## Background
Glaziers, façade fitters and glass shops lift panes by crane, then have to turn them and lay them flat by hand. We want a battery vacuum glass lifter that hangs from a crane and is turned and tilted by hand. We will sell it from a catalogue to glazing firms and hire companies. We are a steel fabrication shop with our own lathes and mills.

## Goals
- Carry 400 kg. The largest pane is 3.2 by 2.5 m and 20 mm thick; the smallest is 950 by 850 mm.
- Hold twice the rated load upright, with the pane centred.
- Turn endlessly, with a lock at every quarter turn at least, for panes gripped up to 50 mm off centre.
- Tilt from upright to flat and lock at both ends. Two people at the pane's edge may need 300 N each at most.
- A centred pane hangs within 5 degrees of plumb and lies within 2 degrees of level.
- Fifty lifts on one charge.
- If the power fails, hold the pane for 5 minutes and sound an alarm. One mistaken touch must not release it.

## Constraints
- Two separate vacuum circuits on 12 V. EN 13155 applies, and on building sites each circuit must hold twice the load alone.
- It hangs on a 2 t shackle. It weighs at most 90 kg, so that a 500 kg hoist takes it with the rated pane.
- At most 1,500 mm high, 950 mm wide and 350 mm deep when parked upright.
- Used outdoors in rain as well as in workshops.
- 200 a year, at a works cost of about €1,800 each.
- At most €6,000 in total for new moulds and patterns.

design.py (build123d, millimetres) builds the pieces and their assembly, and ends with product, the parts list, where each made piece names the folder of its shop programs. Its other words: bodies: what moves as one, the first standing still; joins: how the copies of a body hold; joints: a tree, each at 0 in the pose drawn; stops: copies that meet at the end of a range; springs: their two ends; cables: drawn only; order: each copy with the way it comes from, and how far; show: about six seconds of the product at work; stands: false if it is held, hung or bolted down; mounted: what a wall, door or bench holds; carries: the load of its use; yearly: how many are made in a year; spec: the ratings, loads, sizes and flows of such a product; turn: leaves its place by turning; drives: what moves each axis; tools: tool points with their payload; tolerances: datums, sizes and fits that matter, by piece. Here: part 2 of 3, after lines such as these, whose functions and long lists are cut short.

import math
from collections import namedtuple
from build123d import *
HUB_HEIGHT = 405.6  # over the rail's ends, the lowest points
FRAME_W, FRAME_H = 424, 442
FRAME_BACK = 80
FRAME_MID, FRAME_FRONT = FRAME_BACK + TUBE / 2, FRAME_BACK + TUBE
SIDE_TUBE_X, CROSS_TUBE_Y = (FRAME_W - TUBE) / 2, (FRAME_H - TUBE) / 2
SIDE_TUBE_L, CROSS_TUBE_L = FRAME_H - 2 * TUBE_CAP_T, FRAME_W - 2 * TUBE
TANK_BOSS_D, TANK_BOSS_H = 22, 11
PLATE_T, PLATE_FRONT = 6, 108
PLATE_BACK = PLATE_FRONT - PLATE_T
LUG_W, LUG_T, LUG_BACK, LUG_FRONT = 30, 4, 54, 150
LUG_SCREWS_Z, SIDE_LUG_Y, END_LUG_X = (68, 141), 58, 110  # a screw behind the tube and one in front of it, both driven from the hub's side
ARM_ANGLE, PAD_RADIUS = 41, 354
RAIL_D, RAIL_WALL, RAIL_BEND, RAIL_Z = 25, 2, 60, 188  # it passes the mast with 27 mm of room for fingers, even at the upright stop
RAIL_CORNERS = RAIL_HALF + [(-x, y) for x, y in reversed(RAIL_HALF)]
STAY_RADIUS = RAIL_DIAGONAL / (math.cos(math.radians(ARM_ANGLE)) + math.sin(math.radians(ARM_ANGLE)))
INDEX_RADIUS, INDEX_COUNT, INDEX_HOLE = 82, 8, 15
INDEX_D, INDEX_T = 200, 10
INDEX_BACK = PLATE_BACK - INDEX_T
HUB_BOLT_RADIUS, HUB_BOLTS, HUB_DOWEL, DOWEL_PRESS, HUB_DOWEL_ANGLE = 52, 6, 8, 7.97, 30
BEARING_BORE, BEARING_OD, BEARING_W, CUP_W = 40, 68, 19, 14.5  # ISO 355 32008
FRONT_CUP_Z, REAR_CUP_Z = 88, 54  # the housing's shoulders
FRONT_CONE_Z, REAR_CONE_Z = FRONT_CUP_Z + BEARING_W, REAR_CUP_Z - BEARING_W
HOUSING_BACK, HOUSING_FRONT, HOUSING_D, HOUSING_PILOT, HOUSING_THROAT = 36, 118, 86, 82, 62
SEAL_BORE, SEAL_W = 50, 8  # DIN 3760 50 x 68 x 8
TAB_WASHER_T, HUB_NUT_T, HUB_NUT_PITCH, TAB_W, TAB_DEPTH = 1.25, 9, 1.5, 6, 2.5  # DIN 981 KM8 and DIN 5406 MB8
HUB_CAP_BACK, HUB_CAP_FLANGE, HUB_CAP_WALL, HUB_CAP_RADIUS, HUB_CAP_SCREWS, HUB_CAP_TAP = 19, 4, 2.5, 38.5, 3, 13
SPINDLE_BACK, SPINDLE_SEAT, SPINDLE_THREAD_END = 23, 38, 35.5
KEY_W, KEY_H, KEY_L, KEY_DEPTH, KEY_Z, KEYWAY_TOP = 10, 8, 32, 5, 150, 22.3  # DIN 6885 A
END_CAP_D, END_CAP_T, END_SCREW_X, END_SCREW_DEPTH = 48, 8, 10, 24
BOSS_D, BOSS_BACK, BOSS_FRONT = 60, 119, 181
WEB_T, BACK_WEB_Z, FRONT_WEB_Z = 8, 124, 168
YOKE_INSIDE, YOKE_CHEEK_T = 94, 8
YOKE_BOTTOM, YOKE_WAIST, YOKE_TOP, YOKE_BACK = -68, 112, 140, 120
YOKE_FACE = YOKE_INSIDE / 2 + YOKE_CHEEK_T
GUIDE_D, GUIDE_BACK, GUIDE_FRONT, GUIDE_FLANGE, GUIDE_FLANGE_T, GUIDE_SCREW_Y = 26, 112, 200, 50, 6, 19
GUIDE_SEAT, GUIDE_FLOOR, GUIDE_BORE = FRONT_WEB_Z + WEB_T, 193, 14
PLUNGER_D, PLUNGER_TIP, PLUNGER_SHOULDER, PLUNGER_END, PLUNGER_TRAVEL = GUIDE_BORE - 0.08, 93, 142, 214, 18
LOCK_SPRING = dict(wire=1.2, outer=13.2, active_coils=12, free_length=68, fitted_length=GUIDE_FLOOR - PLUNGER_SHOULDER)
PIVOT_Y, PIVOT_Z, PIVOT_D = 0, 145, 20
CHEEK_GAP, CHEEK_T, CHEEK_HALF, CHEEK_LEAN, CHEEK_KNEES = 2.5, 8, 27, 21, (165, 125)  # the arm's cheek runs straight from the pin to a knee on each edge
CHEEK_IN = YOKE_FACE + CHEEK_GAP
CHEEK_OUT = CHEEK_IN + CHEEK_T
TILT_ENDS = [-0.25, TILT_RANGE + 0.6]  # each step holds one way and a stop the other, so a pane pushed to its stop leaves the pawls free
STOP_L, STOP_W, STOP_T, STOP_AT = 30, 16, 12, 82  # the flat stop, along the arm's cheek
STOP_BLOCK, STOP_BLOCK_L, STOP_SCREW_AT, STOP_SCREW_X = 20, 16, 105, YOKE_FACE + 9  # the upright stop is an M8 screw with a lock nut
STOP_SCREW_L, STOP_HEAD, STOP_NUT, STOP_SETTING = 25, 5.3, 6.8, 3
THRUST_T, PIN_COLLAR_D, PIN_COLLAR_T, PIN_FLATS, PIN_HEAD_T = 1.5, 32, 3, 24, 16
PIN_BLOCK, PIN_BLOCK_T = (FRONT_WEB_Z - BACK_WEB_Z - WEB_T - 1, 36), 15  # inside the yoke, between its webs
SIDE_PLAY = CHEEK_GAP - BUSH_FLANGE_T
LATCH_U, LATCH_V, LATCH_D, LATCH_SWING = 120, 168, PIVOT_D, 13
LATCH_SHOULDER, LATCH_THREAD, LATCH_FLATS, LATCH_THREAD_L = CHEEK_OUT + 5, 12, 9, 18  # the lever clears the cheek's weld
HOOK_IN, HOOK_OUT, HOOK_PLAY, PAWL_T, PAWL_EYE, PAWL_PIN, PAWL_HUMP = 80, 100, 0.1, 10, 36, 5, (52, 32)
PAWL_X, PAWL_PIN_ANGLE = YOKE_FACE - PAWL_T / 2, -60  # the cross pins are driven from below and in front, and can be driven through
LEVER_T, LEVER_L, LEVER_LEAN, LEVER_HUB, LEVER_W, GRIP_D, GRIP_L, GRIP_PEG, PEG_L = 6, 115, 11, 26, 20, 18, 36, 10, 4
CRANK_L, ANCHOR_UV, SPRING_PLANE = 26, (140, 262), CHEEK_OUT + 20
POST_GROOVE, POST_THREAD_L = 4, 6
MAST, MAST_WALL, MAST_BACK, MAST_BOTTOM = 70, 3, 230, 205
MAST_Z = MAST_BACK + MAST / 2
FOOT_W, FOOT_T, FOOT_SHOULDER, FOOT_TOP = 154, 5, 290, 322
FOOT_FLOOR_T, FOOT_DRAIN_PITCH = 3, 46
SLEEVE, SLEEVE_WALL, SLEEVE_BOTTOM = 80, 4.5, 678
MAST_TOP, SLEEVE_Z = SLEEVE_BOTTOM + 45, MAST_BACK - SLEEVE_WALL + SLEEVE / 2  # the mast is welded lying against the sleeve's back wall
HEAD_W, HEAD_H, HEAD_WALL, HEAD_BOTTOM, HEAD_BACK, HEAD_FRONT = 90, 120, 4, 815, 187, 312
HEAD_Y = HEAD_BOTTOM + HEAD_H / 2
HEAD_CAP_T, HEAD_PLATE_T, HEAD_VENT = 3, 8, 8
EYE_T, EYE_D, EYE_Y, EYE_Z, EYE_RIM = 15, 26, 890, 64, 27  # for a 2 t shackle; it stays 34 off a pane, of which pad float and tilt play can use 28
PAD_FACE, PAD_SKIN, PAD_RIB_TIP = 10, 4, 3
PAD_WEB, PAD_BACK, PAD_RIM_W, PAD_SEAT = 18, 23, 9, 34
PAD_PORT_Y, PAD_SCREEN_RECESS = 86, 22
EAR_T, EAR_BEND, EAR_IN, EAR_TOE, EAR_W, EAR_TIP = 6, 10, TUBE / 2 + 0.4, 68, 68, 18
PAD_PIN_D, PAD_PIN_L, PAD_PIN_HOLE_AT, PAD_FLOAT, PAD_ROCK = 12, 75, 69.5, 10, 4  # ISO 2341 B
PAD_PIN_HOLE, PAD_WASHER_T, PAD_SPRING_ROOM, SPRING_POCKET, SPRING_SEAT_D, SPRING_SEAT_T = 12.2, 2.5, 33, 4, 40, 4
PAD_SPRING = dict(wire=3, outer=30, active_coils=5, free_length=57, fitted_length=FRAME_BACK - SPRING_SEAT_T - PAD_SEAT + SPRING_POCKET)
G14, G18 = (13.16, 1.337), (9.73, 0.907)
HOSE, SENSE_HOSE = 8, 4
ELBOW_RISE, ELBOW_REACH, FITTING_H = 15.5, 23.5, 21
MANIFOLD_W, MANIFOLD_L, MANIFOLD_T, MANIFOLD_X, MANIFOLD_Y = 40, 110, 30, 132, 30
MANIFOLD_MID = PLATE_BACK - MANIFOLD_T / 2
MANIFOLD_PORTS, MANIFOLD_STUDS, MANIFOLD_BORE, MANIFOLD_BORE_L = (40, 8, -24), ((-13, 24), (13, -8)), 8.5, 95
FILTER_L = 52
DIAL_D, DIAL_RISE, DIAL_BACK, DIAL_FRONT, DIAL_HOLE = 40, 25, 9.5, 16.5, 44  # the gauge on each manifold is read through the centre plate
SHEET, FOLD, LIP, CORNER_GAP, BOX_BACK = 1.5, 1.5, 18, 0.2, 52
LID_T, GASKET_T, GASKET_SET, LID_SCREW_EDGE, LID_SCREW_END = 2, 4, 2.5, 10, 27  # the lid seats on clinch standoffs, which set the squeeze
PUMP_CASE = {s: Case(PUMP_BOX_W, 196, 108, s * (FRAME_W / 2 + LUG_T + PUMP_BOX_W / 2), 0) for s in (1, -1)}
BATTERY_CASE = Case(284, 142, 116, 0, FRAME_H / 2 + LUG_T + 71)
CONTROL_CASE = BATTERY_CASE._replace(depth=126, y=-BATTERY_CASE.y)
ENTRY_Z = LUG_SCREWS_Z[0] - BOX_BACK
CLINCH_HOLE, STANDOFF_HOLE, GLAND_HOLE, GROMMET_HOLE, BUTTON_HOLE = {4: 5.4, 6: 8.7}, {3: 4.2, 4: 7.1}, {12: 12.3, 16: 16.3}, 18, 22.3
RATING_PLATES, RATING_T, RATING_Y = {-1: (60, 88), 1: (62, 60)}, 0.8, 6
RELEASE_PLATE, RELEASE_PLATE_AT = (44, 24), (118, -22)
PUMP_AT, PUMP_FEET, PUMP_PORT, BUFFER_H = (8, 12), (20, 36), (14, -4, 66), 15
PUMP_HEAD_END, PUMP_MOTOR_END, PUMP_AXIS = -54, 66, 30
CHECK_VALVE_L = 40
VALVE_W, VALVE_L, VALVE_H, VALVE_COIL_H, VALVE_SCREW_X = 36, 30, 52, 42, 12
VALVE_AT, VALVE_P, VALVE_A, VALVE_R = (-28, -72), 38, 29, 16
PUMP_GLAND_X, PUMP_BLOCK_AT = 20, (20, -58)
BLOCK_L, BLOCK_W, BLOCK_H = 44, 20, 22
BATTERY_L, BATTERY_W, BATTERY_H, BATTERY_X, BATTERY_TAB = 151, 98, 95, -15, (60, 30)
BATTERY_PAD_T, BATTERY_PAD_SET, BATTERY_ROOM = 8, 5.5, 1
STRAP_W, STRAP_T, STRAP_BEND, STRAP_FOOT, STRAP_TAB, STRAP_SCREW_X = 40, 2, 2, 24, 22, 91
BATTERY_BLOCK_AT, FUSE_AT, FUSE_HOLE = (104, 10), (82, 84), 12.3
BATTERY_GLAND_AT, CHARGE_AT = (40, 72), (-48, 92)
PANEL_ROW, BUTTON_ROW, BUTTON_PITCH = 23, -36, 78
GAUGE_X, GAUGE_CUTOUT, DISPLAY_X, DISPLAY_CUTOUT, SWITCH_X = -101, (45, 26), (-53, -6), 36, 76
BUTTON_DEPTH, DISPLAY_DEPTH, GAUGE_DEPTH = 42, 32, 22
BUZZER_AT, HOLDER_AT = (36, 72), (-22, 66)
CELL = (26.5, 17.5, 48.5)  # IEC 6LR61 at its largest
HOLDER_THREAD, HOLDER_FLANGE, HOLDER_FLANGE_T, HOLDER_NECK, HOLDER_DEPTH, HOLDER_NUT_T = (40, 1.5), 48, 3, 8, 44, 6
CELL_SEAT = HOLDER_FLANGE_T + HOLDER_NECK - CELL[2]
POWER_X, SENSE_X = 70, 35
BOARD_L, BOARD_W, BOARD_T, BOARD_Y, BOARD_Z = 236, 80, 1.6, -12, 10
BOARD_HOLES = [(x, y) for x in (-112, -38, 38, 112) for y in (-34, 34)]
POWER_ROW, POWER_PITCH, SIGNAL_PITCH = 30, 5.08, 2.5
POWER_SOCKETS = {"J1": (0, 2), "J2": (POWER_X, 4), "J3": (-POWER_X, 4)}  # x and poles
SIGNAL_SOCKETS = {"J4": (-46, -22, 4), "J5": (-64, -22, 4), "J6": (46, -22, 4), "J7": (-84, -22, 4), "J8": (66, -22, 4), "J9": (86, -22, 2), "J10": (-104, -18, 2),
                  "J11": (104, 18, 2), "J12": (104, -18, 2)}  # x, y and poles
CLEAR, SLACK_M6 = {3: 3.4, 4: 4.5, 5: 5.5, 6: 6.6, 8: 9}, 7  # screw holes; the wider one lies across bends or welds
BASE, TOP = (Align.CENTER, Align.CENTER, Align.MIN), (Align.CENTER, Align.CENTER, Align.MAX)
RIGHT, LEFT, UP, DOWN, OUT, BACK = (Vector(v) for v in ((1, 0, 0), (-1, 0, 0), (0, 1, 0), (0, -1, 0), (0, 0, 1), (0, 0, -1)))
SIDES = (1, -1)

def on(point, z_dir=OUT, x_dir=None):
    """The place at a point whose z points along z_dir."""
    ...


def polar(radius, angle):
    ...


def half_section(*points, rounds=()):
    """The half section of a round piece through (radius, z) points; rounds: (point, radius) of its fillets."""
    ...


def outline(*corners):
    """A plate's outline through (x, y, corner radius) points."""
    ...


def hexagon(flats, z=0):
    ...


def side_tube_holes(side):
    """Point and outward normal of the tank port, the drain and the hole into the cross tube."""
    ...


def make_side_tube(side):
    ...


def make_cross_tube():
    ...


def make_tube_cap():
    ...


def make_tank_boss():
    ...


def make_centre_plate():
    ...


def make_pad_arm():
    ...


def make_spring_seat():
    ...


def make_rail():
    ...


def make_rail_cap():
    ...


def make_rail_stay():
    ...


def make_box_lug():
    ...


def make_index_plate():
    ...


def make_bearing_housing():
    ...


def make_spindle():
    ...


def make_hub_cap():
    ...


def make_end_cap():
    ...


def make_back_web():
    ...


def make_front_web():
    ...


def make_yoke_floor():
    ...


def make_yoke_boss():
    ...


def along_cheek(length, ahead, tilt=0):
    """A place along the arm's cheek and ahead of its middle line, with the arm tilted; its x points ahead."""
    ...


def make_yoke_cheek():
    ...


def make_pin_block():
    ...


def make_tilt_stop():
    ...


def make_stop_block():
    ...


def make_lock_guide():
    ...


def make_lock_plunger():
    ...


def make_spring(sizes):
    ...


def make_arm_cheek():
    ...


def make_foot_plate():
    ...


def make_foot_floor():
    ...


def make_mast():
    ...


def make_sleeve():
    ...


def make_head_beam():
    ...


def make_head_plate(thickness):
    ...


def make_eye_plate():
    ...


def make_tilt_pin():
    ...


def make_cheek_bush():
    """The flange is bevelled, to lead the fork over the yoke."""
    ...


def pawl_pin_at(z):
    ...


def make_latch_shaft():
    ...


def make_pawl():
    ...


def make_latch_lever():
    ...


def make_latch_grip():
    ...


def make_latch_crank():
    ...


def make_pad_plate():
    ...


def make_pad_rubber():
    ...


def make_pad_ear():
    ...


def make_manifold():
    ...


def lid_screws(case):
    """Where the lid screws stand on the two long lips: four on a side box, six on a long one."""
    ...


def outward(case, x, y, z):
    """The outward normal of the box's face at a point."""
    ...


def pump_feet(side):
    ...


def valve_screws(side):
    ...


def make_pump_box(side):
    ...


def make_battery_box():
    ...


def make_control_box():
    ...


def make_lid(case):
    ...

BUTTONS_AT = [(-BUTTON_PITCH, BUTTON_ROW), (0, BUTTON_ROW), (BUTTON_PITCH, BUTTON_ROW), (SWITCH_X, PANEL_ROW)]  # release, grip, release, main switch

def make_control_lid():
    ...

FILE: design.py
def make_gasket(case):
    with BuildPart() as gasket:
        with BuildSketch():
            RectangleRounded(case.w, case.h, 3)
            RectangleRounded(case.w - 2 * LIP, case.h - 2 * LIP, 2, mode=Mode.SUBTRACT)
        extrude(amount=GASKET_T)
        with Locations(*lid_screws(case)):
            Hole(STANDOFF_HOLE[4] / 2 + 0.45)
    return gasket.part


def make_rating_plate(size):
    with BuildPart() as plate:
        with BuildSketch():
            RectangleRounded(*size, 3)
        extrude(amount=RATING_T)
    return plate.part


STRAP_INSIDE, STRAP_ACROSS, STRAP_H = BATTERY_L / 2 + BATTERY_ROOM, BATTERY_W / 2 + BATTERY_ROOM, BATTERY_PAD_SET + BATTERY_H + STRAP_T


def strap_cross(x, y):
    """The strap's top, a cross that reaches to x and y."""
    with BuildSketch() as cross:
        Rectangle(2 * x, STRAP_W)
        Rectangle(STRAP_W, 2 * y)
        fillet(cross.vertices().sort_by_distance((0, 0, 0))[:4], 12)
    return cross.sketch


def make_battery_strap():
    x, y, top, bend = STRAP_INSIDE, STRAP_ACROSS, STRAP_H, STRAP_BEND + STRAP_T
    with BuildPart() as strap:
        extrude(Pos(0, 0, top - STRAP_T) * strap_cross(x - STRAP_BEND, y - STRAP_BEND), STRAP_T)
        extrude(Plane.XZ * outline((0, top, 0), (x + STRAP_T, top, bend), (x + STRAP_T, STRAP_T, STRAP_BEND), (x + STRAP_FOOT, STRAP_T, 0), (x + STRAP_FOOT, 0, 0), (x, 0, bend), (x, top - STRAP_T, STRAP_BEND), (0, top - STRAP_T, 0)), STRAP_W / 2, both=True)
        extrude(Plane.YZ * outline((0, top, 0), (y + STRAP_T, top, bend), (y + STRAP_T, top - STRAP_TAB, 0), (y, top - STRAP_TAB, 0), (y, top - STRAP_T, STRAP_BEND), (0, top - STRAP_T, 0)), STRAP_W / 2, both=True)
        with Locations((STRAP_SCREW_X, 0)):
            Hole(SLACK_M6 / 2)
        add(strap.part, rotation=(0, 0, 180))
    return strap.part


def make_battery_pad():
    with BuildPart() as pad:
        with BuildSketch():
            RectangleRounded(BATTERY_L - 1, BATTERY_W - 2, 4)
            RectangleRounded(BATTERY_L - 25, BATTERY_W - 26, 4, mode=Mode.SUBTRACT)
        extrude(amount=BATTERY_PAD_T)
    return pad.part


def make_relay_board():
    with BuildPart() as board:
        Box(BOARD_L, BOARD_W, BOARD_T, align=BASE)
        with Locations(*BOARD_HOLES):
            Hole(1.6)
    return board.part


# ---------------------------------------------------------------- bought: fasteners

CAP_HEADS = {3: (5.5, 2.5), 4: (7, 3), 5: (8.5, 4), 6: (10, 5), 8: (13, 6)}  # ISO 4762: head, key
BUTTON_HEADS = {4: (7.6, 2.5), 8: (14, 5)}  # ISO 7380: head, key


def make_cap_screw(d, length):
    head, key = CAP_HEADS[d]
    with BuildPart() as screw:
        revolve(half_section((0, -length), (0.4 * d, -length), (d / 2, 0.1 * d - length), (d / 2, 0), (head / 2, 0), (head / 2, 0.9 * d), (head / 2 - 0.1 * d, d), (0, d)), Axis.Z)
        extrude(hexagon(key, d), -0.55 * d, mode=Mode.SUBTRACT)
    return screw.part


def make_button_screw(d, length):
    head, key = BUTTON_HEADS[d]
    with BuildPart() as screw:
        revolve(half_section((0, -length), (0.4 * d, -length), (d / 2, 0.1 * d - length), (d / 2, 0), (head / 2, 0), (head / 2, 0.12 * d), (0.3 * head, 0.55 * d), (0, 0.55 * d), rounds=[((0.3 * head, 0.55 * d), 0.5 * d)]), Axis.Z)
        extrude(hexagon(key, d), -0.8 * d, mode=Mode.SUBTRACT)
    return screw.part


def make_nut(d, flats, height):
    with BuildPart() as nut:
        extrude(hexagon(flats), height)
        Hole(d / 2)
    return nut.part


def make_stop_screw():
    with BuildPart() as screw:
        extrude(hexagon(13), STOP_HEAD)
        revolve(half_section((0, -STOP_SCREW_L), (3.4, -STOP_SCREW_L), (4, 0.6 - STOP_SCREW_L), (4, 0), (0, 0)), Axis.Z)
    return screw.part


def make_dome_nut():
    with BuildPart() as nut:
        extrude(hexagon(18), 9.6)
        revolve(half_section((0, 9.6), (8.55, 9.6), (8.55, 24), (0, 24), rounds=[((8.55, 24), 8.25)]), Axis.Z)
        Cylinder(LATCH_THREAD / 2, 14.4, align=BASE, mode=Mode.SUBTRACT)
    return nut.part


def make_flange_nut():
    with BuildPart() as nut:
        extrude(hexagon(10), 6)
        Cylinder(7.1, 1.2, align=BASE)
        Hole(3)
    return nut.part


def make_ring(bore, outside, thickness):
    with BuildPart() as ring:
        Cylinder(outside / 2, thickness, align=BASE)
        Hole(bore / 2)
    return ring.part


def make_clinch_nut(d, outside, height):
    with BuildPart() as nut:
        Cylinder(outside / 2, height, align=BASE)
        Cylinder(CLINCH_HOLE[d] / 2, 0.9, align=TOP)
        Hole(d / 2)
    return nut.part


def make_dowel():
    with BuildPart() as dowel:
        Cylinder(HUB_DOWEL / 2, PLATE_T + INDEX_T, align=BASE)
        chamfer(dowel.edges().filter_by(GeomType.CIRCLE), 0.8)
    return dowel.part


def make_weld_stud(length):
    with BuildPart() as stud:
        revolve(half_section((0, 0), (3.75, 0), (3.75, 1), (3, 1), (3, length - 0.6), (2.4, length), (0, length)), Axis.Z)
    return stud.part


def make_spring_pin():
    with BuildPart() as pin:
        Cylinder(PAWL_PIN / 2, 35)
        chamfer(pin.edges().filter_by(GeomType.CIRCLE), 0.4)
        Hole(PAWL_PIN / 2 - 1)
        Box(0.5, PAWL_PIN, 35, align=(Align.CENTER, Align.MIN, Align.CENTER), mode=Mode.SUBTRACT)
    return pin.part


def make_spring_post(reach):
    with BuildPart() as post:
        extrude(hexagon(10), 3)
        revolve(half_section((0, -POST_THREAD_L), (2.5, -POST_THREAD_L), (3, 0.5 - POST_THREAD_L), (3, 3), (4, 3), (4, reach - 2), (POST_GROOVE / 2, reach - 1), (POST_GROOVE / 2, reach + 1), (4, reach + 2), (4, reach + 4), (0, reach + 4)), Axis.Z)
    return post.part


def make_key():
    with BuildPart() as key:
        with BuildSketch():
            SlotOverall(KEY_L, KEY_W)
        extrude(amount=KEY_H)
        chamfer(key.faces().filter_by(Plane.XY).edges(), 0.5)
    return key.part


def make_clevis_pin():
    r = PAD_PIN_D / 2
    with BuildPart() as pin:
        revolve(half_section((0, -PAD_PIN_L), (r - 1.2, -PAD_PIN_L), (r, 3 - PAD_PIN_L), (r, 0), (10, 0), (10, 2.4), (8.4, 4), (0, 4)), Axis.Z)
        with Locations(on((0, 0, -PAD_PIN_HOLE_AT), UP)):
            Hole(1.6)
    return pin.part


def make_r_clip():
    wire, length = 2.5, 45
    grip, loop, bend, y = (PAD_PIN_D + wire) / 2 + 0.05, 2.4 * wire, 2 * wire, 3.2 * wire
    x = math.sqrt((grip + bend) ** 2 - y ** 2)
    back = -x - math.sqrt((bend + loop) ** 2 - (y - loop) ** 2)
    f, g, tip = loop / (loop + bend), grip / (grip + bend), length + back - loop - wire / 2
    with BuildPart() as clip:
        with BuildLine() as path:
            Line((tip, 0), (back, 0))
            a = TangentArc((back, 0), (back + f * (-x - back), loop + f * (y - loop)), tangent=(-1, 0))
            b = TangentArc(a @ 1, (-g * x, g * y), tangent=a % 1)
            c = TangentArc(b @ 1, (g * x, g * y), tangent=b % 1)
            TangentArc(c @ 1, (x + 0.77 * bend, y - 0.64 * bend), tangent=c % 1)
        with BuildSketch(Plane((tip, 0, 0), z_dir=LEFT)):
            Circle(wire / 2)
        sweep(path=path.line)
    return clip.part


def make_t_handle():
    with BuildPart() as handle:
        Cone(9, 8, 20, align=BASE)
        with Locations((0, 0, 22)):
            Box(68, 15, 14)
        fillet(handle.edges().filter_by(lambda e: e.center().Z > 28 or abs(e.center().X) > 33), 5)
        Cylinder(4, PLUNGER_END - GUIDE_FRONT + 2, align=BASE, mode=Mode.SUBTRACT)
    return handle.part


def make_p_clip():
    r = HOSE / 2
    with BuildPart() as clip:
        with BuildSketch(Plane.XZ):
            with Locations((-14, r + 3)):
                Circle(r + 3)
            with Locations((-3, 1)):
                Rectangle(22, 2)
            with Locations((-14, r + 3)):
                Circle(r + 0.1, mode=Mode.SUBTRACT)
        extrude(amount=7.5, both=True)
        Hole(3.9)
    return clip.part


# ---------------------------------------------------------------- bought: bearings

ROLLERS, CUP_ANGLE, ROLLER_LEAN, APEX, ROLLER_AT = 22, 13.86, 12.36, -114.3, 126.2


def make_bearing_cup():
    slope = math.tan(math.radians(CUP_ANGLE))
    with BuildPart() as cup:
        revolve(half_section((0.04 - APEX * slope, 0), (BEARING_OD / 2, 0), (BEARING_OD / 2, CUP_W), (0.04 + (CUP_W - APEX) * slope, CUP_W), rounds=[((BEARING_OD / 2, 0), 1)]), Axis.Z)
    return cup.part


def make_bearing_cone():
    half = math.radians(CUP_ANGLE - ROLLER_LEAN)
    slope, roller, low, high, bore = math.tan(math.radians(ROLLER_LEAN) - half), 13, 2.5, 15.4, BEARING_BORE / 2
    r_low, r_high = (low - APEX) * slope + 0.05, (high - APEX) * slope + 0.05
    with BuildPart() as cone:
        revolve(half_section((bore, 0), (r_low + 0.8, 0), (r_low + 0.8, low), (r_low, low), (r_high, high), (r_high + 2.3, high), (r_high + 2.3, BEARING_W), (bore, BEARING_W), rounds=[((bore, BEARING_W), 1)]), Axis.Z)
        with PolarLocations(0, ROLLERS), Locations(Pos(0, 0, APEX) * Rot(0, ROLLER_LEAN, 0) * Pos(0, 0, ROLLER_AT)):
            Cone((ROLLER_AT - roller / 2) * math.tan(half), (ROLLER_AT + roller / 2) * math.tan(half), roller)
    return cone.part


def make_shaft_seal():
    r, rim = SEAL_BORE / 2, BEARING_OD / 2
    with BuildPart() as seal:
        revolve(half_section((rim - 0.6, 0), (rim, 0.8), (rim, SEAL_W - 0.8), (rim - 0.6, SEAL_W), (rim - 2.4, SEAL_W), (rim - 2.4, 2.2), (r + 2.4, 2.2), (r + 2.8, 7), (r + 1.8, 7.6), (r, 5.8), (r + 1.7, 2.2), (r + 1.7, 0)), Axis.Z)
    return seal.part


def make_hub_nut():
    with BuildPart() as nut:
        revolve(half_section((BEARING_BORE / 2, 0), (25, 0), (29, 2.3), (29, HUB_NUT_T), (BEARING_BORE / 2, HUB_NUT_T)), Axis.Z)
        with PolarLocations(29, 4):
            Box(5, 6, HUB_NUT_T, align=BASE, mode=Mode.SUBTRACT)
    return nut.part


def make_tab_washer():
    with BuildPart() as washer:
        with BuildSketch():
            Circle(25)
            with PolarLocations(27, 13):
                Rectangle(7, 6)
            Circle(BEARING_BORE / 2 + 0.1, mode=Mode.SUBTRACT)
            with Locations((0, BEARING_BORE / 2 - TAB_DEPTH + 0.2)):
                Rectangle(TAB_W - 0.3, 4, align=(Align.CENTER, Align.MIN))
        extrude(amount=TAB_WASHER_T)
    return washer.part


# ---------------------------------------------------------------- bought: vacuum parts

def port_stud(port, flats):
    """The threaded end and hexagon that all fittings share."""
    with BuildPart() as stud:
        extrude(hexagon(flats), 5.5)
        revolve(half_section((0, -7), (port[0] / 2 - 0.7, -7), (port[0] / 2, -6.3), (port[0] / 2, 0), (0, 0)), Axis.Z)
    return stud.part


def hose_socket(hose, length):
    """The push-in end of a fitting, with its release collar, along z."""
    r = hose / 2
    with BuildPart() as socket:
        revolve(half_section((0, 0), (r + 3, 0), (r + 3, length - 2.5), (r + 1, length - 2.5), (r + 1, length - 1.4), (r + 2, length - 1.4), (r + 2, length), (r + 0.1, length), (r + 0.1, length - 14), (0, length - 14)), Axis.Z)
    return socket.part


def make_fitting(port, hose, length=FITTING_H):
    with BuildPart() as fitting:
        add(port_stud(port, 16 if hose == HOSE else 13))
        add(hose_socket(hose, length))
        Hole(0.35 * hose)
    return fitting.part


def make_elbow(port, hose, ways=(RIGHT,)):
    with BuildPart() as elbow:
        add(port_stud(port, 16 if hose == HOSE else 13))
        Cylinder(hose / 2 + 3.4, ELBOW_RISE + hose / 2 + 3.4, align=BASE)
        fillet(elbow.faces().sort_by(Axis.Z)[-1].edges(), hose / 4)
        with Locations(*[on((0, 0, ELBOW_RISE), way) for way in ways]):
            add(hose_socket(hose, ELBOW_REACH))
            Cylinder(0.33 * hose, ELBOW_REACH, align=BASE, mode=Mode.SUBTRACT)
        with Locations((0, 0, ELBOW_RISE + 0.4 * hose)):
            Hole(0.37 * hose, 2 * ELBOW_RISE)
    return elbow.part


def make_filter():
    with BuildPart() as bowl:
        add(make_fitting(G14, HOSE, FILTER_L))
        revolve(half_section((7, 6), (11, 6), (11, FILTER_L - 14), (7, FILTER_L - 12)), Axis.Z)
    return bowl.part


def make_dial_gauge():
    """Its stem points down and its dial along x."""
    with BuildPart() as gauge:
        add(port_stud(G18, 14))
        with Locations(on((-DIAL_BACK, 0, DIAL_RISE), RIGHT)):
            Cylinder(DIAL_D / 2, DIAL_BACK + DIAL_FRONT, align=BASE)
        with Locations(on((DIAL_FRONT, 0, DIAL_RISE), RIGHT)):  # the window
            Cylinder(DIAL_D / 2 - 3, 1, align=TOP, mode=Mode.SUBTRACT)
    return gauge.part


def make_strainer(port, flats, height):
    """A sintered bronze cap on a port: the pads' inlet screens and the exhaust silencers."""
    with BuildPart() as strainer:
        extrude(hexagon(flats), height)
        Cylinder(port[0] / 2, 7, align=TOP)
        with PolarLocations(1.8, 3):
            Hole(1.2)  # the pores
    return strainer.part


SHUT_OFF_L, SHUT_OFF_BALL = 33, 12


def make_shut_off_body():
    with BuildPart() as body:
        Cylinder(9.5, SHUT_OFF_L, align=BASE)
        Cylinder(G14[0] / 2, 9, align=TOP)
        extrude(hexagon(20), 5)
        extrude(hexagon(20, SHUT_OFF_L), -11)
        with Locations(on((0, 0, SHUT_OFF_BALL), UP)):
            Cylinder(5, 16.7, align=BASE)
            Cylinder(2.6, 17, align=BASE, mode=Mode.SUBTRACT)
            Sphere(5.75, mode=Mode.SUBTRACT)
        Hole(3.5)
        with Locations((0, 0, SHUT_OFF_L)):
            Hole(G14[0] / 2, 9)
    return body.part


def make_shut_off_handle():
    with BuildPart() as handle:
        Sphere(5.6)
        Cylinder(2.5, 18, align=BASE)
        with BuildSketch(Plane.XY.offset(17)):
            Circle(5)
            SlotOverall(22, 5.5)
        extrude(amount=9)
        with Locations(on((0, 0, 0), RIGHT)):
            Hole(3.5)
    return handle.part


def make_drain_plug():
    with BuildPart() as plug:
        revolve(half_section((0, -10), (G14[0] / 2 - 0.9, -10), (G14[0] / 2, -9.1), (G14[0] / 2, 0), (9, 0), (9, 3.5), (8.5, 4), (0, 4)), Axis.Z)
        extrude(hexagon(6, 4), -7, mode=Mode.SUBTRACT)
    return plug.part


def make_pump_head():
    x, y, z = PUMP_PORT
    with BuildPart() as pump:
        with BuildSketch():
            RectangleRounded(2 * PUMP_FEET[0] + 14, 2 * PUMP_FEET[1] + 14, 6)
        extrude(amount=5)
        with GridLocations(2 * PUMP_FEET[0], 2 * PUMP_FEET[1], 2, 2):
            Cylinder(5, 12, align=BASE)
        with BuildSketch(Plane.XY.offset(5)):  # crankcase
            with Locations((0, (PUMP_HEAD_END + y) / 2)):
                RectangleRounded(48, y - PUMP_HEAD_END, 3)
        extrude(amount=z - 17)
        with BuildSketch(Plane.XY.offset(z - 12)):  # diaphragm head
            with Locations((0, (PUMP_HEAD_END + y) / 2)):
                RectangleRounded(54, y - PUMP_HEAD_END, 3.5)
        extrude(amount=24)
        with Locations(*[on((s * x, y, z), UP) for s in SIDES]):
            Hole(G18[0] / 2, 10)
        with GridLocations(2 * PUMP_FEET[0], 2 * PUMP_FEET[1], 2, 2):
            Cylinder(2, 11, align=BASE, mode=Mode.SUBTRACT)
    return pump.part


def make_pump_motor():
    length = PUMP_MOTOR_END - PUMP_PORT[1]
    with BuildPart() as motor:
        revolve(half_section((0, 0), (22, 0), (22, length), (7, length), (7, length + 3), (0, length + 3), rounds=[((22, length), 2)]), Axis.Z)
        with Locations(*[(s * 14, 0, length) for s in SIDES]):
            Box(0.8, 4.8, 5, align=BASE)  # terminals
    return motor.part


def make_buffer():
    with BuildPart() as buffer:
        Cylinder(7.5, BUFFER_H, align=BASE)
        Cylinder(2, BUFFER_H + 8, align=BASE)
        Cylinder(2, 6, align=BASE, mode=Mode.SUBTRACT)
    return buffer.part


def make_valve_body():
    with BuildPart() as valve:
        Box(VALVE_W, VALVE_L, VALVE_H, align=BASE)
        fillet(valve.edges().filter_by(Axis.Z), 2)
        for z, way, port in ((VALVE_P, UP, G14), (VALVE_A, DOWN, G14), (VALVE_R, UP, G18)):
            with Locations(on(way * VALVE_L / 2 + OUT * z, way)):
                Hole(port[0] / 2, 9)
        with Locations((0, 0, VALVE_A - 3)):  # the gallery runs through; the poppet under it shuts the vent port until the coil is powered
            Cylinder(7, VALVE_P - VALVE_A + 6, align=BASE, mode=Mode.SUBTRACT)
        with Locations(*[(s * VALVE_SCREW_X, 4) for s in SIDES]):
            Cylinder(2, 9, align=BASE, mode=Mode.SUBTRACT)
    return valve.part


def make_valve_coil():
    with BuildPart() as coil:
        Box(VALVE_W - 6, VALVE_L - 2, VALVE_COIL_H - 4, align=BASE)
        fillet(coil.edges().filter_by(Axis.Z), 6)
        extrude(hexagon(13), VALVE_COIL_H)
    return coil.part


# ---------------------------------------------------------------- bought: electrics

def make_battery():
    with BuildPart() as battery:
        Box(BATTERY_L, BATTERY_W, BATTERY_H, align=BASE)
        chamfer(battery.edges(), 1.5)
        with Locations(*[(BATTERY_TAB[0], s * BATTERY_TAB[1], BATTERY_H) for s in SIDES]):
            Box(10, 6.3, 5, align=BASE)
    return battery.part


def make_connector_block():
    with BuildPart() as block:
        Box(BLOCK_L, BLOCK_W, BLOCK_H, align=BASE)
        with Locations((0, 0, BLOCK_H)):
            CounterBoreHole(CLEAR[4] / 2, 4.5, BLOCK_H - 4)
    return block.part


def make_gland(thread, flats, bore, length):
    r = thread / 2
    with BuildPart() as gland:
        extrude(hexagon(flats), 5.5)
        extrude(hexagon(flats, 7), 8)
        revolve(half_section((0, -8), (r - 0.7, -8), (r, -7.3), (r, 8), (r + 1, 8), (r + 1, length), (0, length), rounds=[((r + 1, length), 3)]), Axis.Z)
        Hole(bore / 2)
    return gland.part


def make_grommet():
    r, groove, rim = HOSE / 2 + 3, GROMMET_HOLE / 2, GROMMET_HOLE / 2 + 1.5  # it grips the body of a fitting
    with BuildPart() as grommet:
        revolve(half_section((r, 2), (rim, 2), (rim, 0), (groove, 0), (groove, -SHEET), (rim, -SHEET), (rim, -SHEET - 2), (r, -SHEET - 2)), Axis.Z)
    return grommet.part


def make_cell_holder():
    r, rim, top = HOLDER_THREAD[0] / 2, HOLDER_FLANGE / 2, HOLDER_FLANGE_T + HOLDER_NECK
    with BuildPart() as holder:
        revolve(half_section((0, -HOLDER_DEPTH), (r - 1.5, -HOLDER_DEPTH), (r - 1.5, -14), (r, -14), (r, 0), (rim, 0), (rim, HOLDER_FLANGE_T), (r, HOLDER_FLANGE_T), (r, top), (0, top)), Axis.Z)
        with Locations((0, 0, CELL_SEAT)):
            Box(CELL[0] + 0.4, CELL[1] + 0.4, CELL[2], align=BASE, mode=Mode.SUBTRACT)
    return holder.part


def make_cell_cap():
    with BuildPart() as cap:
        Cylinder(HOLDER_FLANGE / 2 - 1, HOLDER_NECK + 3, align=BASE)
        chamfer(cap.faces().sort_by(Axis.Z)[-1].edges(), 1)
        Cylinder(HOLDER_THREAD[0] / 2, HOLDER_NECK, align=BASE, mode=Mode.SUBTRACT)
        with PolarLocations(HOLDER_FLANGE / 2, 12):
            Hole(2)  # finger flutes
    return cap.part


def make_alarm_cell():
    with BuildPart() as cell:
        Box(*CELL, align=BASE)
        fillet(cell.edges().filter_by(Axis.Z), 2)
    return cell.part


def make_panel_part(thread, bezel, height, depth, recess=0):
    """A round part that is nutted into a panel: bezel in front, threaded barrel and terminal end behind."""
    r = thread / 2
    with BuildPart() as part:
        revolve(half_section((0, -depth), (r - 2, -depth), (r - 2, -14), (r, -14), (r, 0), (bezel / 2, 0), (bezel / 2, height - 1), (bezel / 2 - 1, height), (0, height)), Axis.Z)
        if recess:
            with Locations((0, 0, height)):
                Hole(recess / 2, height + 4)
    return part.part


def make_button_cap(d, height):
    with BuildPart() as cap:
        Cylinder(d / 2, height, align=BASE)
        fillet(cap.faces().sort_by(Axis.Z)[-1].edges(), 1)
    return cap.part


def make_panel_meter(bezel, cutout, depth, port=None):
    with BuildPart() as meter:
        Box(*bezel, 5, align=BASE)
        chamfer(meter.faces().sort_by(Axis.Z)[-1].edges(), 1)
        with Locations((0, 2, 5)):  # the display's window
            Box(bezel[0] - 12, bezel[1] / 2, 0.6, align=TOP, mode=Mode.SUBTRACT)
        Box(cutout[0] - 0.4, cutout[1] - 0.4, depth, align=TOP)
        if port:
            with Locations(on((0, 6, -depth), BACK)):
                Hole(port[0] / 2, 9)
    return meter.part


def make_meter_clip(cutout):
    with BuildPart() as clip:
        Box(cutout[0] + 4, cutout[1] + 6, 8, align=TOP)
        Box(cutout[0] - 0.4, cutout[1] - 0.4, 8, align=TOP, mode=Mode.SUBTRACT)
    return clip.part


def make_power_plug(poles):
    with BuildPart() as plug:
        with Locations((0, -2)):
            Box(poles * POWER_PITCH + 2, 12, 8.6, align=(Align.CENTER, Align.MIN, Align.MIN))
        with Locations((0, 10)):
            Box(poles * POWER_PITCH, 10, 15, align=(Align.CENTER, Align.MIN, Align.MIN))
    return plug.part


def make_signal_plug(poles):
    with BuildPart() as plug:
        Box(poles * SIGNAL_PITCH + 2.4, 5.8, 7, align=BASE)
        Box(poles * SIGNAL_PITCH + 0.7, 4.1, 10, align=BASE)
    return plug.part


# ---------------------------------------------------------------- places

HUB = Location(Plane((0, 0, HUB_HEIGHT), x_dir=(1, 0, 0), z_dir=(0, -1, 0)))
PIVOT = Vector(0, PIVOT_Y, PIVOT_Z)
LATCH = PIVOT + (0, LATCH_V, LATCH_U)


def at(x=0, y=0, z=0):
    return HUB * Pos(x, y, z)


def upright(x, u=0, v=0):
    """The place of a plate that stands square to the tilt axis; its thickness runs to the left from x."""
    return HUB * on(PIVOT + (x, v, u), LEFT)


def across(side, x, centre=PIVOT):
    """The place of a round piece on the tilt or latch axis, pointing outward."""
    return HUB * on(centre + RIGHT * side * x, RIGHT * side)


def in_box(case):
    return at(case.x, case.y, BOX_BACK)


def on_wall(case, x, y, z):
    return in_box(case) * on((x, y, z), outward(case, x, y, z))


def behind(place, depth=SHEET):
    """The place on the far side of a sheet, pointing the other way."""
    return place * on((0, 0, -depth), BACK)


def on_lid(case, x=0, y=0):
    return in_box(case) * Pos(x, y, case.depth + GASKET_SET + LID_T)


ARM_TURNS = [(ARM_ANGLE, 1), (180 - ARM_ANGLE, -1), (180 + ARM_ANGLE, 1), (-ARM_ANGLE, -1)]  # angle, hand
ARMS = [HUB * Rot(0, 0, angle) for angle, _ in ARM_TURNS]
PADS = [arm * Pos(PAD_RADIUS, 0) * Rot(0, 0, 90 + 90 * hand) for arm, (_, hand) in zip(ARMS, ARM_TURNS)]
PAD_PINS = [pad * on((0, -EAR_IN - EAR_T - PAD_WASHER_T, FRAME_MID), DOWN, OUT) for pad in PADS]
PAD_PORTS = [pad * Pos(0, PAD_PORT_Y, PAD_SEAT) for pad in PADS]
SIDE_TUBES = {s: HUB * on((s * SIDE_TUBE_X, 0, FRAME_MID), UP) for s in SIDES}
TANK_PORTS, DRAINS = ([SIDE_TUBES[s] * on(*side_tube_holes(s)[k]) for s in SIDES] for k in (0, 1))
TUBE_ENDS = [SIDE_TUBES[s] * on(OUT * k * SIDE_TUBE_L / 2, OUT * k) for s in SIDES for k in SIDES]
RAIL_ENDS = [at(z=RAIL_Z) * on(RAIL_CORNERS[end], Vector(RAIL_CORNERS[end]) - Vector(RAIL_CORNERS[knee]), OUT) for end, knee in ((0, 1), (-1, -2))]
CASES = [PUMP_CASE[1], PUMP_CASE[-1], BATTERY_CASE, CONTROL_CASE]
LUGS = [*[HUB * on((s * FRAME_W / 2, k * SIDE_LUG_Y, 0), RIGHT * s, OUT) for s in SIDES for k in SIDES],
        *[HUB * on((k * END_LUG_X, s * FRAME_H / 2, 0), UP * s, OUT) for s in SIDES for k in SIDES]]
BOX_SCREWS = [lug * Pos(z, 0) for lug in LUGS for z in LUG_SCREWS_Z]
LID_POSTS = [(k, in_box(case) * Pos(x, y, case.depth)) for k, case in enumerate(CASES) for x, y in lid_screws(case)]
GASKET_PLACES = [in_box(case) * Pos(0, 0, case.depth - 1) for case in CASES]  # squeezed from 4 to 2.5; drawn free, into lip and lid
MANIFOLDS = [at(s * MANIFOLD_X, MANIFOLD_Y, MANIFOLD_MID) for s in SIDES]
CLIPS = [at(SIDE_TUBE_X - 5, y, FRAME_BACK) * on((0, 0, 0), BACK, RIGHT) for y in (130, -10)]  # hold the battery cable
VALVES = [in_box(PUMP_CASE[s]) * Pos(s * VALVE_AT[0], VALVE_AT[1], SHEET) for s in SIDES]
PUMPS = [in_box(PUMP_CASE[s]) * Pos(s * PUMP_AT[0], PUMP_AT[1], SHEET + BUFFER_H) for s in SIDES]
BLOCKS = [*[in_box(PUMP_CASE[s]) * Pos(s * PUMP_BLOCK_AT[0], PUMP_BLOCK_AT[1], SHEET) for s in SIDES], in_box(BATTERY_CASE) * Pos(*BATTERY_BLOCK_AT, SHEET) * Rot(0, 0, 90)]
GLANDS = [*[on_wall(PUMP_CASE[s], s * PUMP_GLAND_X, -PUMP_CASE[s].h / 2, ENTRY_Z) for s in SIDES], on_wall(BATTERY_CASE, BATTERY_CASE.w / 2, *BATTERY_GLAND_AT),
          *[on_wall(CONTROL_CASE, x, CONTROL_CASE.h / 2, ENTRY_Z) for x, _ in POWER_SOCKETS.values()]]
HOSE_GLANDS = [on_wall(CONTROL_CASE, s * SENSE_X, CONTROL_CASE.h / 2, ENTRY_Z) for s in SIDES]
BATTERY = in_box(BATTERY_CASE) * Pos(BATTERY_X, 0, SHEET)
FUSE = on_wall(BATTERY_CASE, FUSE_AT[0], BATTERY_CASE.h / 2, FUSE_AT[1])
CHARGE = on_wall(BATTERY_CASE, -BATTERY_CASE.w / 2, *CHARGE_AT)
BUZZER = on_wall(CONTROL_CASE, CONTROL_CASE.w / 2, *BUZZER_AT)
HOLDER = on_wall(CONTROL_CASE, CONTROL_CASE.w / 2, *HOLDER_AT)
BOARD = in_box(CONTROL_CASE) * Pos(0, BOARD_Y, BOARD_Z)
BUTTONS = [on_lid(CONTROL_CASE, x, y) for x, y in BUTTONS_AT]
DISPLAYS = [on_lid(CONTROL_CASE, x, PANEL_ROW) for x in DISPLAY_X]
GAUGE = on_lid(CONTROL_CASE, GAUGE_X, PANEL_ROW - 3)
STOP_SCREWS = [upright(s * STOP_SCREW_X) * along_cheek(STOP_SCREW_AT, -CHEEK_HALF - STOP_HEAD, TILT_ENDS[0]) * on((0, 0, 0), RIGHT, BACK * s) for s in SIDES]
PAWL_PINS = [upright(s * PAWL_X, LATCH_U, LATCH_V) * pawl_pin_at(0) for s in SIDES]
GRIP_U, GRIP_V = polar(LEVER_L, 90 + LEVER_LEAN)
CRANK_POST, CHEEK_POST = (PIVOT + (-SPRING_PLANE, v, u) for u, v in ((LATCH_U + CRANK_L, LATCH_V), ANCHOR_UV))
SPRING_WAY = (CRANK_POST - CHEEK_POST).normalized()
LATCH_SPRING = dict(wire=1.6, outer=12, active_coils=26, free_length=61, fitted_length=round((CRANK_POST - CHEEK_POST).length - 2 * POST_GROOVE, 1))

if __name__ == "__main__":
    cross_tube, tube_cap, tank_boss, pad_arm, spring_seat = make_cross_tube(), make_tube_cap(), make_tank_boss(), make_pad_arm(), make_spring_seat()
    rail_cap, rail_stay, box_lug, dowel, cup, cone = make_rail_cap(), make_rail_stay(), make_box_lug(), make_dowel(), make_bearing_cup(), make_bearing_cone()
    yoke_cheek, tilt_stop, arm_cheek, foot_plate, tilt_pin, pawl = make_yoke_cheek(), make_tilt_stop(), make_arm_cheek(), make_foot_plate(), make_tilt_pin(), make_pawl()
    bush, thrust_washer, dome_nut, spring_pin = make_cheek_bush(), make_ring(PIVOT_D + 0.2, 36, THRUST_T), make_dome_nut(), make_spring_pin()
    pin_block, stop_block, stop_screw, stop_nut = make_pin_block(), make_stop_block(), make_stop_screw(), make_nut(8, 13, STOP_NUT)
    pad_plate, pad_rubber, pad_ear, pad_spring = make_pad_plate(), make_pad_rubber(), make_pad_ear(), make_spring(PAD_SPRING)
    clevis_pin, pin_washer, r_clip, screen, silencer = make_clevis_pin(), make_ring(13, 24, PAD_WASHER_T), make_r_clip(), make_strainer(G14, 15, PAD_SKIN), make_strainer(G18, 13, 10)
    shut_off_body, shut_off_handle, drain_plug, manifold, vacuum_filter = make_shut_off_body(), make_shut_off_handle(), make_drain_plug(), make_manifold(), make_filter()
    fitting, elbow, tee, check_valve = make_fitting(G14, HOSE), make_elbow(G14, HOSE), make_elbow(G14, HOSE, (RIGHT, LEFT)), make_fitting(G18, HOSE, CHECK_VALVE_L)
    sense_fitting, sense_elbow, dial_gauge = make_fitting(G18, SENSE_HOSE), make_elbow(G18, SENSE_HOSE), make_dial_gauge()
    pump_head, pump_motor, buffer, valve_body, valve_coil, block = make_pump_head(), make_pump_motor(), make_buffer(), make_valve_body(), make_valve_coil(), make_connector_block()
    pump_lid, pump_gasket, long_gasket = make_lid(PUMP_CASE[1]), make_gasket(PUMP_CASE[1]), make_gasket(BATTERY_CASE)

    gland, gland_nut, hose_gland, hose_gland_nut = make_gland(16, 19, 10, 23), make_nut(16, 22, 5), make_gland(12, 15, 7, 20), make_nut(12, 17, 5)
    grommet, standoff, lid_standoff = make_grommet(), make_ring(3, STANDOFF_HOLE[3], BOARD_Z), make_ring(4, STANDOFF_HOLE[4], SHEET + GASKET_SET)
    button, button_cap, panel_nut = make_panel_part(22, 30, 6, BUTTON_DEPTH, 20.4), make_button_cap(20, 6), make_nut(22, 25, 3)
    display, display_clip = make_panel_meter((46, 43), (DISPLAY_CUTOUT,) * 2, DISPLAY_DEPTH, G18), make_meter_clip((DISPLAY_CUTOUT,) * 2)
    pump_plug, signal_plug, pair_plug = make_power_plug(4), make_signal_plug(4), make_signal_plug(2)
    clinch_m4, clinch_m6, flange_nut, long_stud, short_stud, p_clip = make_clinch_nut(4, 7.9, 2), make_clinch_nut(6, 11, 4), make_flange_nut(), make_weld_stud(40), make_weld_stud(10), make_p_clip()
    m3x6, m4x8, m4x12, m5x14, m6x12, m8x18, m8x25 = (make_cap_screw(*size) for size in ((3, 6), (4, 8), (4, 12), (5, 14), (6, 12), (8, 18), (8, 25)))
    button_m4x6, button_m8x25 = make_button_screw(4, 6), make_button_screw(8, 25)

    assembly = Compound(children=[
        HUB * on((0, MAST_BOTTOM + FOOT_FLOOR_T, MAST_Z), UP) * make_mast(),  # Mast-1
        HUB * on((0, MAST_BOTTOM, MAST_Z), UP) * make_foot_floor(),  # Foot floor-1
        HUB * on((0, SLEEVE_BOTTOM, SLEEVE_Z), UP) * make_sleeve(),  # Sleeve-1
        at(0, HEAD_Y, HEAD_BACK) * make_head_beam(),  # Head beam-1
        at(0, HEAD_Y, HEAD_FRONT) * make_head_plate(HEAD_CAP_T),  # Head cap-1
        at(0, HEAD_Y, HEAD_BACK - HEAD_PLATE_T) * make_head_plate(HEAD_PLATE_T),  # Head plate-1
        HUB * on((0, EYE_Y, 0), LEFT) * make_eye_plate(),  # Eye plate-1
        *[at(0, MAST_BOTTOM, z) * foot_plate for z in (MAST_BACK - FOOT_T, MAST_BACK + MAST)],  # Foot plate
        *[upright(x) * arm_cheek for x in (CHEEK_OUT, -CHEEK_IN)],  # Arm cheek
        *[across(s, CHEEK_IN, centre) * bush for s in SIDES for centre in (PIVOT, LATCH)],  # Cheek bush
        HUB * on(CHEEK_POST + RIGHT * (SPRING_PLANE - CHEEK_OUT), LEFT) * make_spring_post(SPRING_PLANE - CHEEK_OUT),  # Cheek post-1
        HUB * on(CHEEK_POST + SPRING_WAY * POST_GROOVE, SPRING_WAY) * make_spring(LATCH_SPRING),  # Latch spring-1

        upright(0, LATCH_U, LATCH_V) * make_latch_shaft(),  # Latch shaft-1
        *[upright(s * PAWL_X, LATCH_U, LATCH_V) * pawl for s in SIDES],  # Pawl
        *[place * spring_pin for place in PAWL_PINS],  # Pawl pin
        upright(LATCH_SHOULDER + LEVER_T, LATCH_U, LATCH_V) * make_latch_lever(),  # Latch lever-1
        across(1, LATCH_SHOULDER + LEVER_T, LATCH + (0, GRIP_V, GRIP_U)) * make_latch_grip(),  # Latch grip-1
        upright(-LATCH_SHOULDER, LATCH_U, LATCH_V) * make_latch_crank(),  # Latch crank-1
        across(-1, LATCH_SHOULDER + LEVER_T, LATCH + OUT * CRANK_L) * make_spring_post(SPRING_PLANE - LATCH_SHOULDER - LEVER_T),  # Crank post-1
        *[across(s, LATCH_SHOULDER + LEVER_T, LATCH) * dome_nut for s in SIDES],  # Dome nut

        at(z=BACK_WEB_Z) * make_back_web(),  # Back web-1
        at(z=FRONT_WEB_Z) * make_front_web(),  # Front web-1
        HUB * on((0, YOKE_BOTTOM, (BACK_WEB_Z + FRONT_WEB_Z + WEB_T) / 2), UP) * make_yoke_floor(),  # Yoke floor-1
        at(z=BOSS_BACK) * Rot(0, 0, 90) * make_yoke_boss(),  # Yoke boss-1
        *[upright(x) * yoke_cheek for x in (YOKE_FACE, -YOKE_INSIDE / 2)],  # Yoke cheek
        *[upright(x) * pin_block for x in (YOKE_INSIDE / 2, PIN_BLOCK_T - YOKE_INSIDE / 2)],  # Pin block
        *[upright(x) * along_cheek(STOP_AT, CHEEK_HALF + STOP_W / 2, TILT_ENDS[1]) * tilt_stop for x in (YOKE_FACE + STOP_T, -YOKE_FACE)],  # Tilt stop
        *[place * Pos(YOKE_FACE + STOP_BLOCK / 2 - STOP_SCREW_X, 0, -STOP_SETTING - STOP_NUT) * stop_block for place in STOP_SCREWS],  # Stop block
        *[place * Pos(0, 0, -STOP_SETTING - STOP_NUT) * Rot(0, 0, 30) * stop_nut for place in STOP_SCREWS],  # Stop nut
        *[place * Rot(0, 0, 30) * stop_screw for place in STOP_SCREWS],  # Stop screw
        *[across(s, 0) * tilt_pin for s in SIDES],  # Tilt pin
        *[across(s, CHEEK_OUT + SIDE_PLAY / 2) * thrust_washer for s in SIDES],  # Thrust washer
        at() * make_spindle(),  # Spindle-1
        HUB * on((0, SPINDLE_SEAT / 2 - KEY_DEPTH, KEY_Z), UP, OUT) * make_key(),  # Key-1
        at(z=BOSS_FRONT) * make_end_cap(),  # End cap-1
        *[at(s * END_SCREW_X, 0, BOSS_FRONT + END_CAP_T) * button_m8x25 for s in SIDES],  # End screw
        at(z=FRONT_CUP_Z) * cone,  # Bearing cone-1
        HUB * on((0, 0, REAR_CUP_Z), BACK) * cone,  # Bearing cone-2
        at(z=REAR_CONE_Z - TAB_WASHER_T) * make_tab_washer(),  # Tab washer-1
        HUB * on((0, 0, REAR_CONE_Z - TAB_WASHER_T), BACK) * make_hub_nut(),  # Hub nut-1
        at(0, INDEX_RADIUS) * make_lock_guide(),  # Lock guide-1
        *[at(0, INDEX_RADIUS + s * GUIDE_SCREW_Y, GUIDE_SEAT + GUIDE_FLANGE_T) * m5x14 for s in SIDES],  # Guide screw
        at(0, INDEX_RADIUS, PLUNGER_SHOULDER) * make_spring(LOCK_SPRING),  # Lock spring-1
        at(0, INDEX_RADIUS) * make_lock_plunger(),  # Lock plunger-1
        at(0, INDEX_RADIUS, GUIDE_FRONT) * make_t_handle(),  # Lock handle-1

        at(z=PLATE_BACK) * make_centre_plate(),  # Centre plate-1
        SIDE_TUBES[1] * make_side_tube(1),  # Right tube-1
        SIDE_TUBES[-1] * make_side_tube(-1),  # Left tube-1
        *[HUB * on((0, s * CROSS_TUBE_Y, FRAME_MID), RIGHT) * cross_tube for s in SIDES],  # Cross tube
        *[place * tube_cap for place in TUBE_ENDS],  # Tube cap
        *[place * tank_boss for place in TANK_PORTS + DRAINS],  # Tank boss
        *[arm * on((0, 0, FRAME_MID), RIGHT, UP * hand) * pad_arm for arm, (_, hand) in zip(ARMS, ARM_TURNS)],  # Pad arm
        *[pad * on((0, 0, FRAME_BACK), BACK) * spring_seat for pad in PADS],  # Spring seat
        *[HUB * on((*polar(STAY_RADIUS, angle), FRAME_FRONT)) * Rot(0, 0, -45 * hand) * Rot(90, 0, 0) * rail_stay for angle, hand in ARM_TURNS],  # Rail stay
        at(z=RAIL_Z) * make_rail(),  # Rail-1
        *[place * rail_cap for place in RAIL_ENDS],  # Rail cap
        *[place * box_lug for place in LUGS],  # Box lug
        *[place * on((x, y, MANIFOLD_T / 2), BACK) * long_stud for place in MANIFOLDS for x, y in MANIFOLD_STUDS],  # Manifold stud
        *[place * short_stud for place in CLIPS],  # Clip stud
        at(z=INDEX_BACK) * make_index_plate(),  # Index plate-1
        *[at(*polar(s * HUB_BOLT_RADIUS, HUB_DOWEL_ANGLE), INDEX_BACK) * dowel for s in SIDES],  # Index dowel
        at() * make_bearing_housing(),  # Bearing housing-1
        *[at(z=PLATE_FRONT) * place * m8x25 for place in PolarLocations(HUB_BOLT_RADIUS, HUB_BOLTS)],  # Hub screw
        at(z=FRONT_CUP_Z) * cup,  # Bearing cup-1
        HUB * on((0, 0, REAR_CUP_Z), BACK) * cup,  # Bearing cup-2
        HUB * on((0, 0, HOUSING_FRONT), BACK) * make_shaft_seal(),  # Shaft seal-1
        at() * make_hub_cap(),  # Hub cap-1
        *[behind(at(z=HOUSING_BACK) * place, HUB_CAP_FLANGE) * m4x12 for place in PolarLocations(HUB_CAP_RADIUS, HUB_CAP_SCREWS, start_angle=90)],  # Hub cap screw
        *[place * Pos(0, 0, TANK_BOSS_H) * drain_plug for place in DRAINS],  # Drain plug

        in_box(PUMP_CASE[1]) * make_pump_box(1),  # Right pump box-1
        in_box(PUMP_CASE[-1]) * make_pump_box(-1),  # Left pump box-1
        in_box(BATTERY_CASE) * make_battery_box(),  # Battery box-1
        in_box(CONTROL_CASE) * make_control_box(),  # Control box-1
        *[place * Pos(0, 0, LUG_T + SHEET) * clinch_m6 for place in BOX_SCREWS],  # Box nut
        *[behind(place, 0) * m6x12 for place in BOX_SCREWS],  # Box screw
        *[place * Pos(0, 0, -SHEET) * lid_standoff for _, place in LID_POSTS],  # Lid standoff
        *[place * pump_gasket for place in GASKET_PLACES[:2]],  # Pump box gasket
        *[place * long_gasket for place in GASKET_PLACES[2:]],  # Long gasket
        *[on_lid(case) * Pos(0, 0, -LID_T) * pump_lid for case in CASES[:2]],  # Pump box lid
        on_lid(BATTERY_CASE) * Pos(0, 0, -LID_T) * make_lid(BATTERY_CASE),  # Battery lid-1
        on_lid(CONTROL_CASE) * Pos(0, 0, -LID_T) * make_control_lid(),  # Control lid-1
        *[place * Pos(0, 0, GASKET_SET + LID_T) * button_m4x6 for _, place in LID_POSTS],  # Lid screw
        on_lid(PUMP_CASE[1], 0, RATING_Y) * make_rating_plate(RATING_PLATES[1]),  # Rating plate-1
        on_lid(PUMP_CASE[-1], 0, RATING_Y) * make_rating_plate(RATING_PLATES[-1]),  # Warning plate-1
        on_lid(CONTROL_CASE, *RELEASE_PLATE_AT) * make_rating_plate(RELEASE_PLATE),  # Release plate-1
        *[place * gland for place in GLANDS],  # Gland
        *[behind(place) * gland_nut for place in GLANDS],  # Gland nut
        *[place * block for place in BLOCKS],  # Connector block
        *[behind(place) * clinch_m4 for place in BLOCKS],  # Block nut
        *[place * Pos(0, 0, 4) * m4x8 for place in BLOCKS],  # Block screw

        *[place * pump_head for place in PUMPS],  # Pump head
        *[place * on((0, PUMP_PORT[1], PUMP_AXIS), UP) * pump_motor for place in PUMPS],  # Pump motor
        *[in_box(PUMP_CASE[s]) * Pos(x, y, SHEET) * buffer for s in SIDES for x, y in pump_feet(s)],  # Pump buffer
        *[on_wall(PUMP_CASE[s], x, y, 0) * button_m4x6 for s in SIDES for x, y in pump_feet(s)],  # Pump screw
        *[place * on((s * PUMP_PORT[0], *PUMP_PORT[1:]), UP) * check_valve for s, place in zip(SIDES, PUMPS)],  # Check valve
        *[place * on((-s * PUMP_PORT[0], *PUMP_PORT[1:]), UP) * silencer for s, place in zip(SIDES, PUMPS)],  # Pump silencer
        *[place * on((0, VALVE_L / 2, VALVE_R), UP) * silencer for place in VALVES],  # Vent silencer
        *[place * valve_body for place in VALVES],  # Valve body
        *[place * Pos(0, 0, VALVE_H) * valve_coil for place in VALVES],  # Valve coil
        *[on_wall(PUMP_CASE[s], x, y, 0) * m4x8 for s in SIDES for x, y in valve_screws(s)],  # Valve screw
        *[place * on(way * VALVE_L / 2 + OUT * z, way) * fitting for place in VALVES for z, way in ((VALVE_P, UP), (VALVE_A, DOWN))],  # Valve fitting
        *[on_wall(PUMP_CASE[s], s * VALVE_AT[0], -PUMP_CASE[s].h / 2, SHEET + VALVE_A) * grommet for s in SIDES],  # Grommet
        *[place * Pos(0, 0, TANK_BOSS_H) * Rot(0, 0, 90) * elbow for place in TANK_PORTS],  # Tank elbow
        *[place * manifold for place in MANIFOLDS],  # Manifold
        *[place * on((x, y, -MANIFOLD_T / 2), BACK) * flange_nut for place in MANIFOLDS for x, y in MANIFOLD_STUDS],  # Manifold nut
        *[place * on((0, -MANIFOLD_L / 2, 0), DOWN) * vacuum_filter for place in MANIFOLDS],  # Filter
        *[place * on((0, MANIFOLD_PORTS[0], -MANIFOLD_T / 2), BACK, UP) * elbow for place in MANIFOLDS],  # Manifold elbow
        *[place * on((0, MANIFOLD_PORTS[1], -MANIFOLD_T / 2), BACK) * tee for place in MANIFOLDS],  # Tank tee
        *[place * on((0, MANIFOLD_PORTS[2], -MANIFOLD_T / 2), BACK, DOWN) * sense_elbow for place in MANIFOLDS],  # Sensor elbow
        *[place * on((0, MANIFOLD_L / 2, 0), UP, OUT) * dial_gauge for place in MANIFOLDS],  # Dial gauge
        *[place * p_clip for place in CLIPS],  # Cable clip
        *[place * Pos(0, 0, 2) * flange_nut for place in CLIPS],  # Clip nut

        BATTERY * make_battery_pad(),  # Battery pad-1
        BATTERY * Pos(0, 0, BATTERY_PAD_SET) * make_battery(),  # Battery-1
        BATTERY * make_battery_strap(),  # Battery strap-1
        *[behind(BATTERY * Pos(s * STRAP_SCREW_X, 0)) * clinch_m6 for s in SIDES],  # Strap nut
        *[BATTERY * Pos(s * STRAP_SCREW_X, 0, STRAP_T) * make_cap_screw(6, 8) for s in SIDES],  # Strap screw
        FUSE * make_panel_part(12, 16, 10, 36),  # Fuse holder-1
        behind(FUSE) * make_nut(12, 15, 2.5),  # Fuse nut-1
        CHARGE * make_panel_part(22, 28, 14, 18),  # Charging socket-1
        behind(CHARGE) * panel_nut,  # Socket nut-1

        *[in_box(CONTROL_CASE) * Pos(x, y + BOARD_Y) * standoff for x, y in BOARD_HOLES],  # Standoff
        BOARD * make_relay_board(),  # Relay board-1
        *[BOARD * Pos(x, y, BOARD_T) * m3x6 for x, y in BOARD_HOLES],  # Board screw
        BOARD * Pos(0, POWER_ROW, BOARD_T) * make_power_plug(2),  # Battery plug-1
        *[BOARD * Pos(x, POWER_ROW, BOARD_T) * pump_plug for x, poles in POWER_SOCKETS.values() if poles == 4],  # Pump plug
        *[BOARD * Pos(x, y, BOARD_T) * signal_plug for x, y, poles in SIGNAL_SOCKETS.values() if poles == 4],  # Signal plug
        *[BOARD * Pos(x, y, BOARD_T) * pair_plug for x, y, poles in SIGNAL_SOCKETS.values() if poles == 2],  # Pair plug
        *[place * hose_gland for place in HOSE_GLANDS],  # Hose gland
        *[behind(place) * hose_gland_nut for place in HOSE_GLANDS],  # Hose gland nut
        HOLDER * make_cell_holder(),  # Cell holder-1
        behind(HOLDER) * make_nut(HOLDER_THREAD[0], 46, HOLDER_NUT_T),  # Holder nut-1
        HOLDER * Pos(0, 0, CELL_SEAT) * make_alarm_cell(),  # Alarm cell-1
        HOLDER * Pos(0, 0, HOLDER_FLANGE_T) * make_cell_cap(),  # Cell cap-1
        BUZZER * make_panel_part(22, 28, 8, 30, 8),  # Buzzer-1
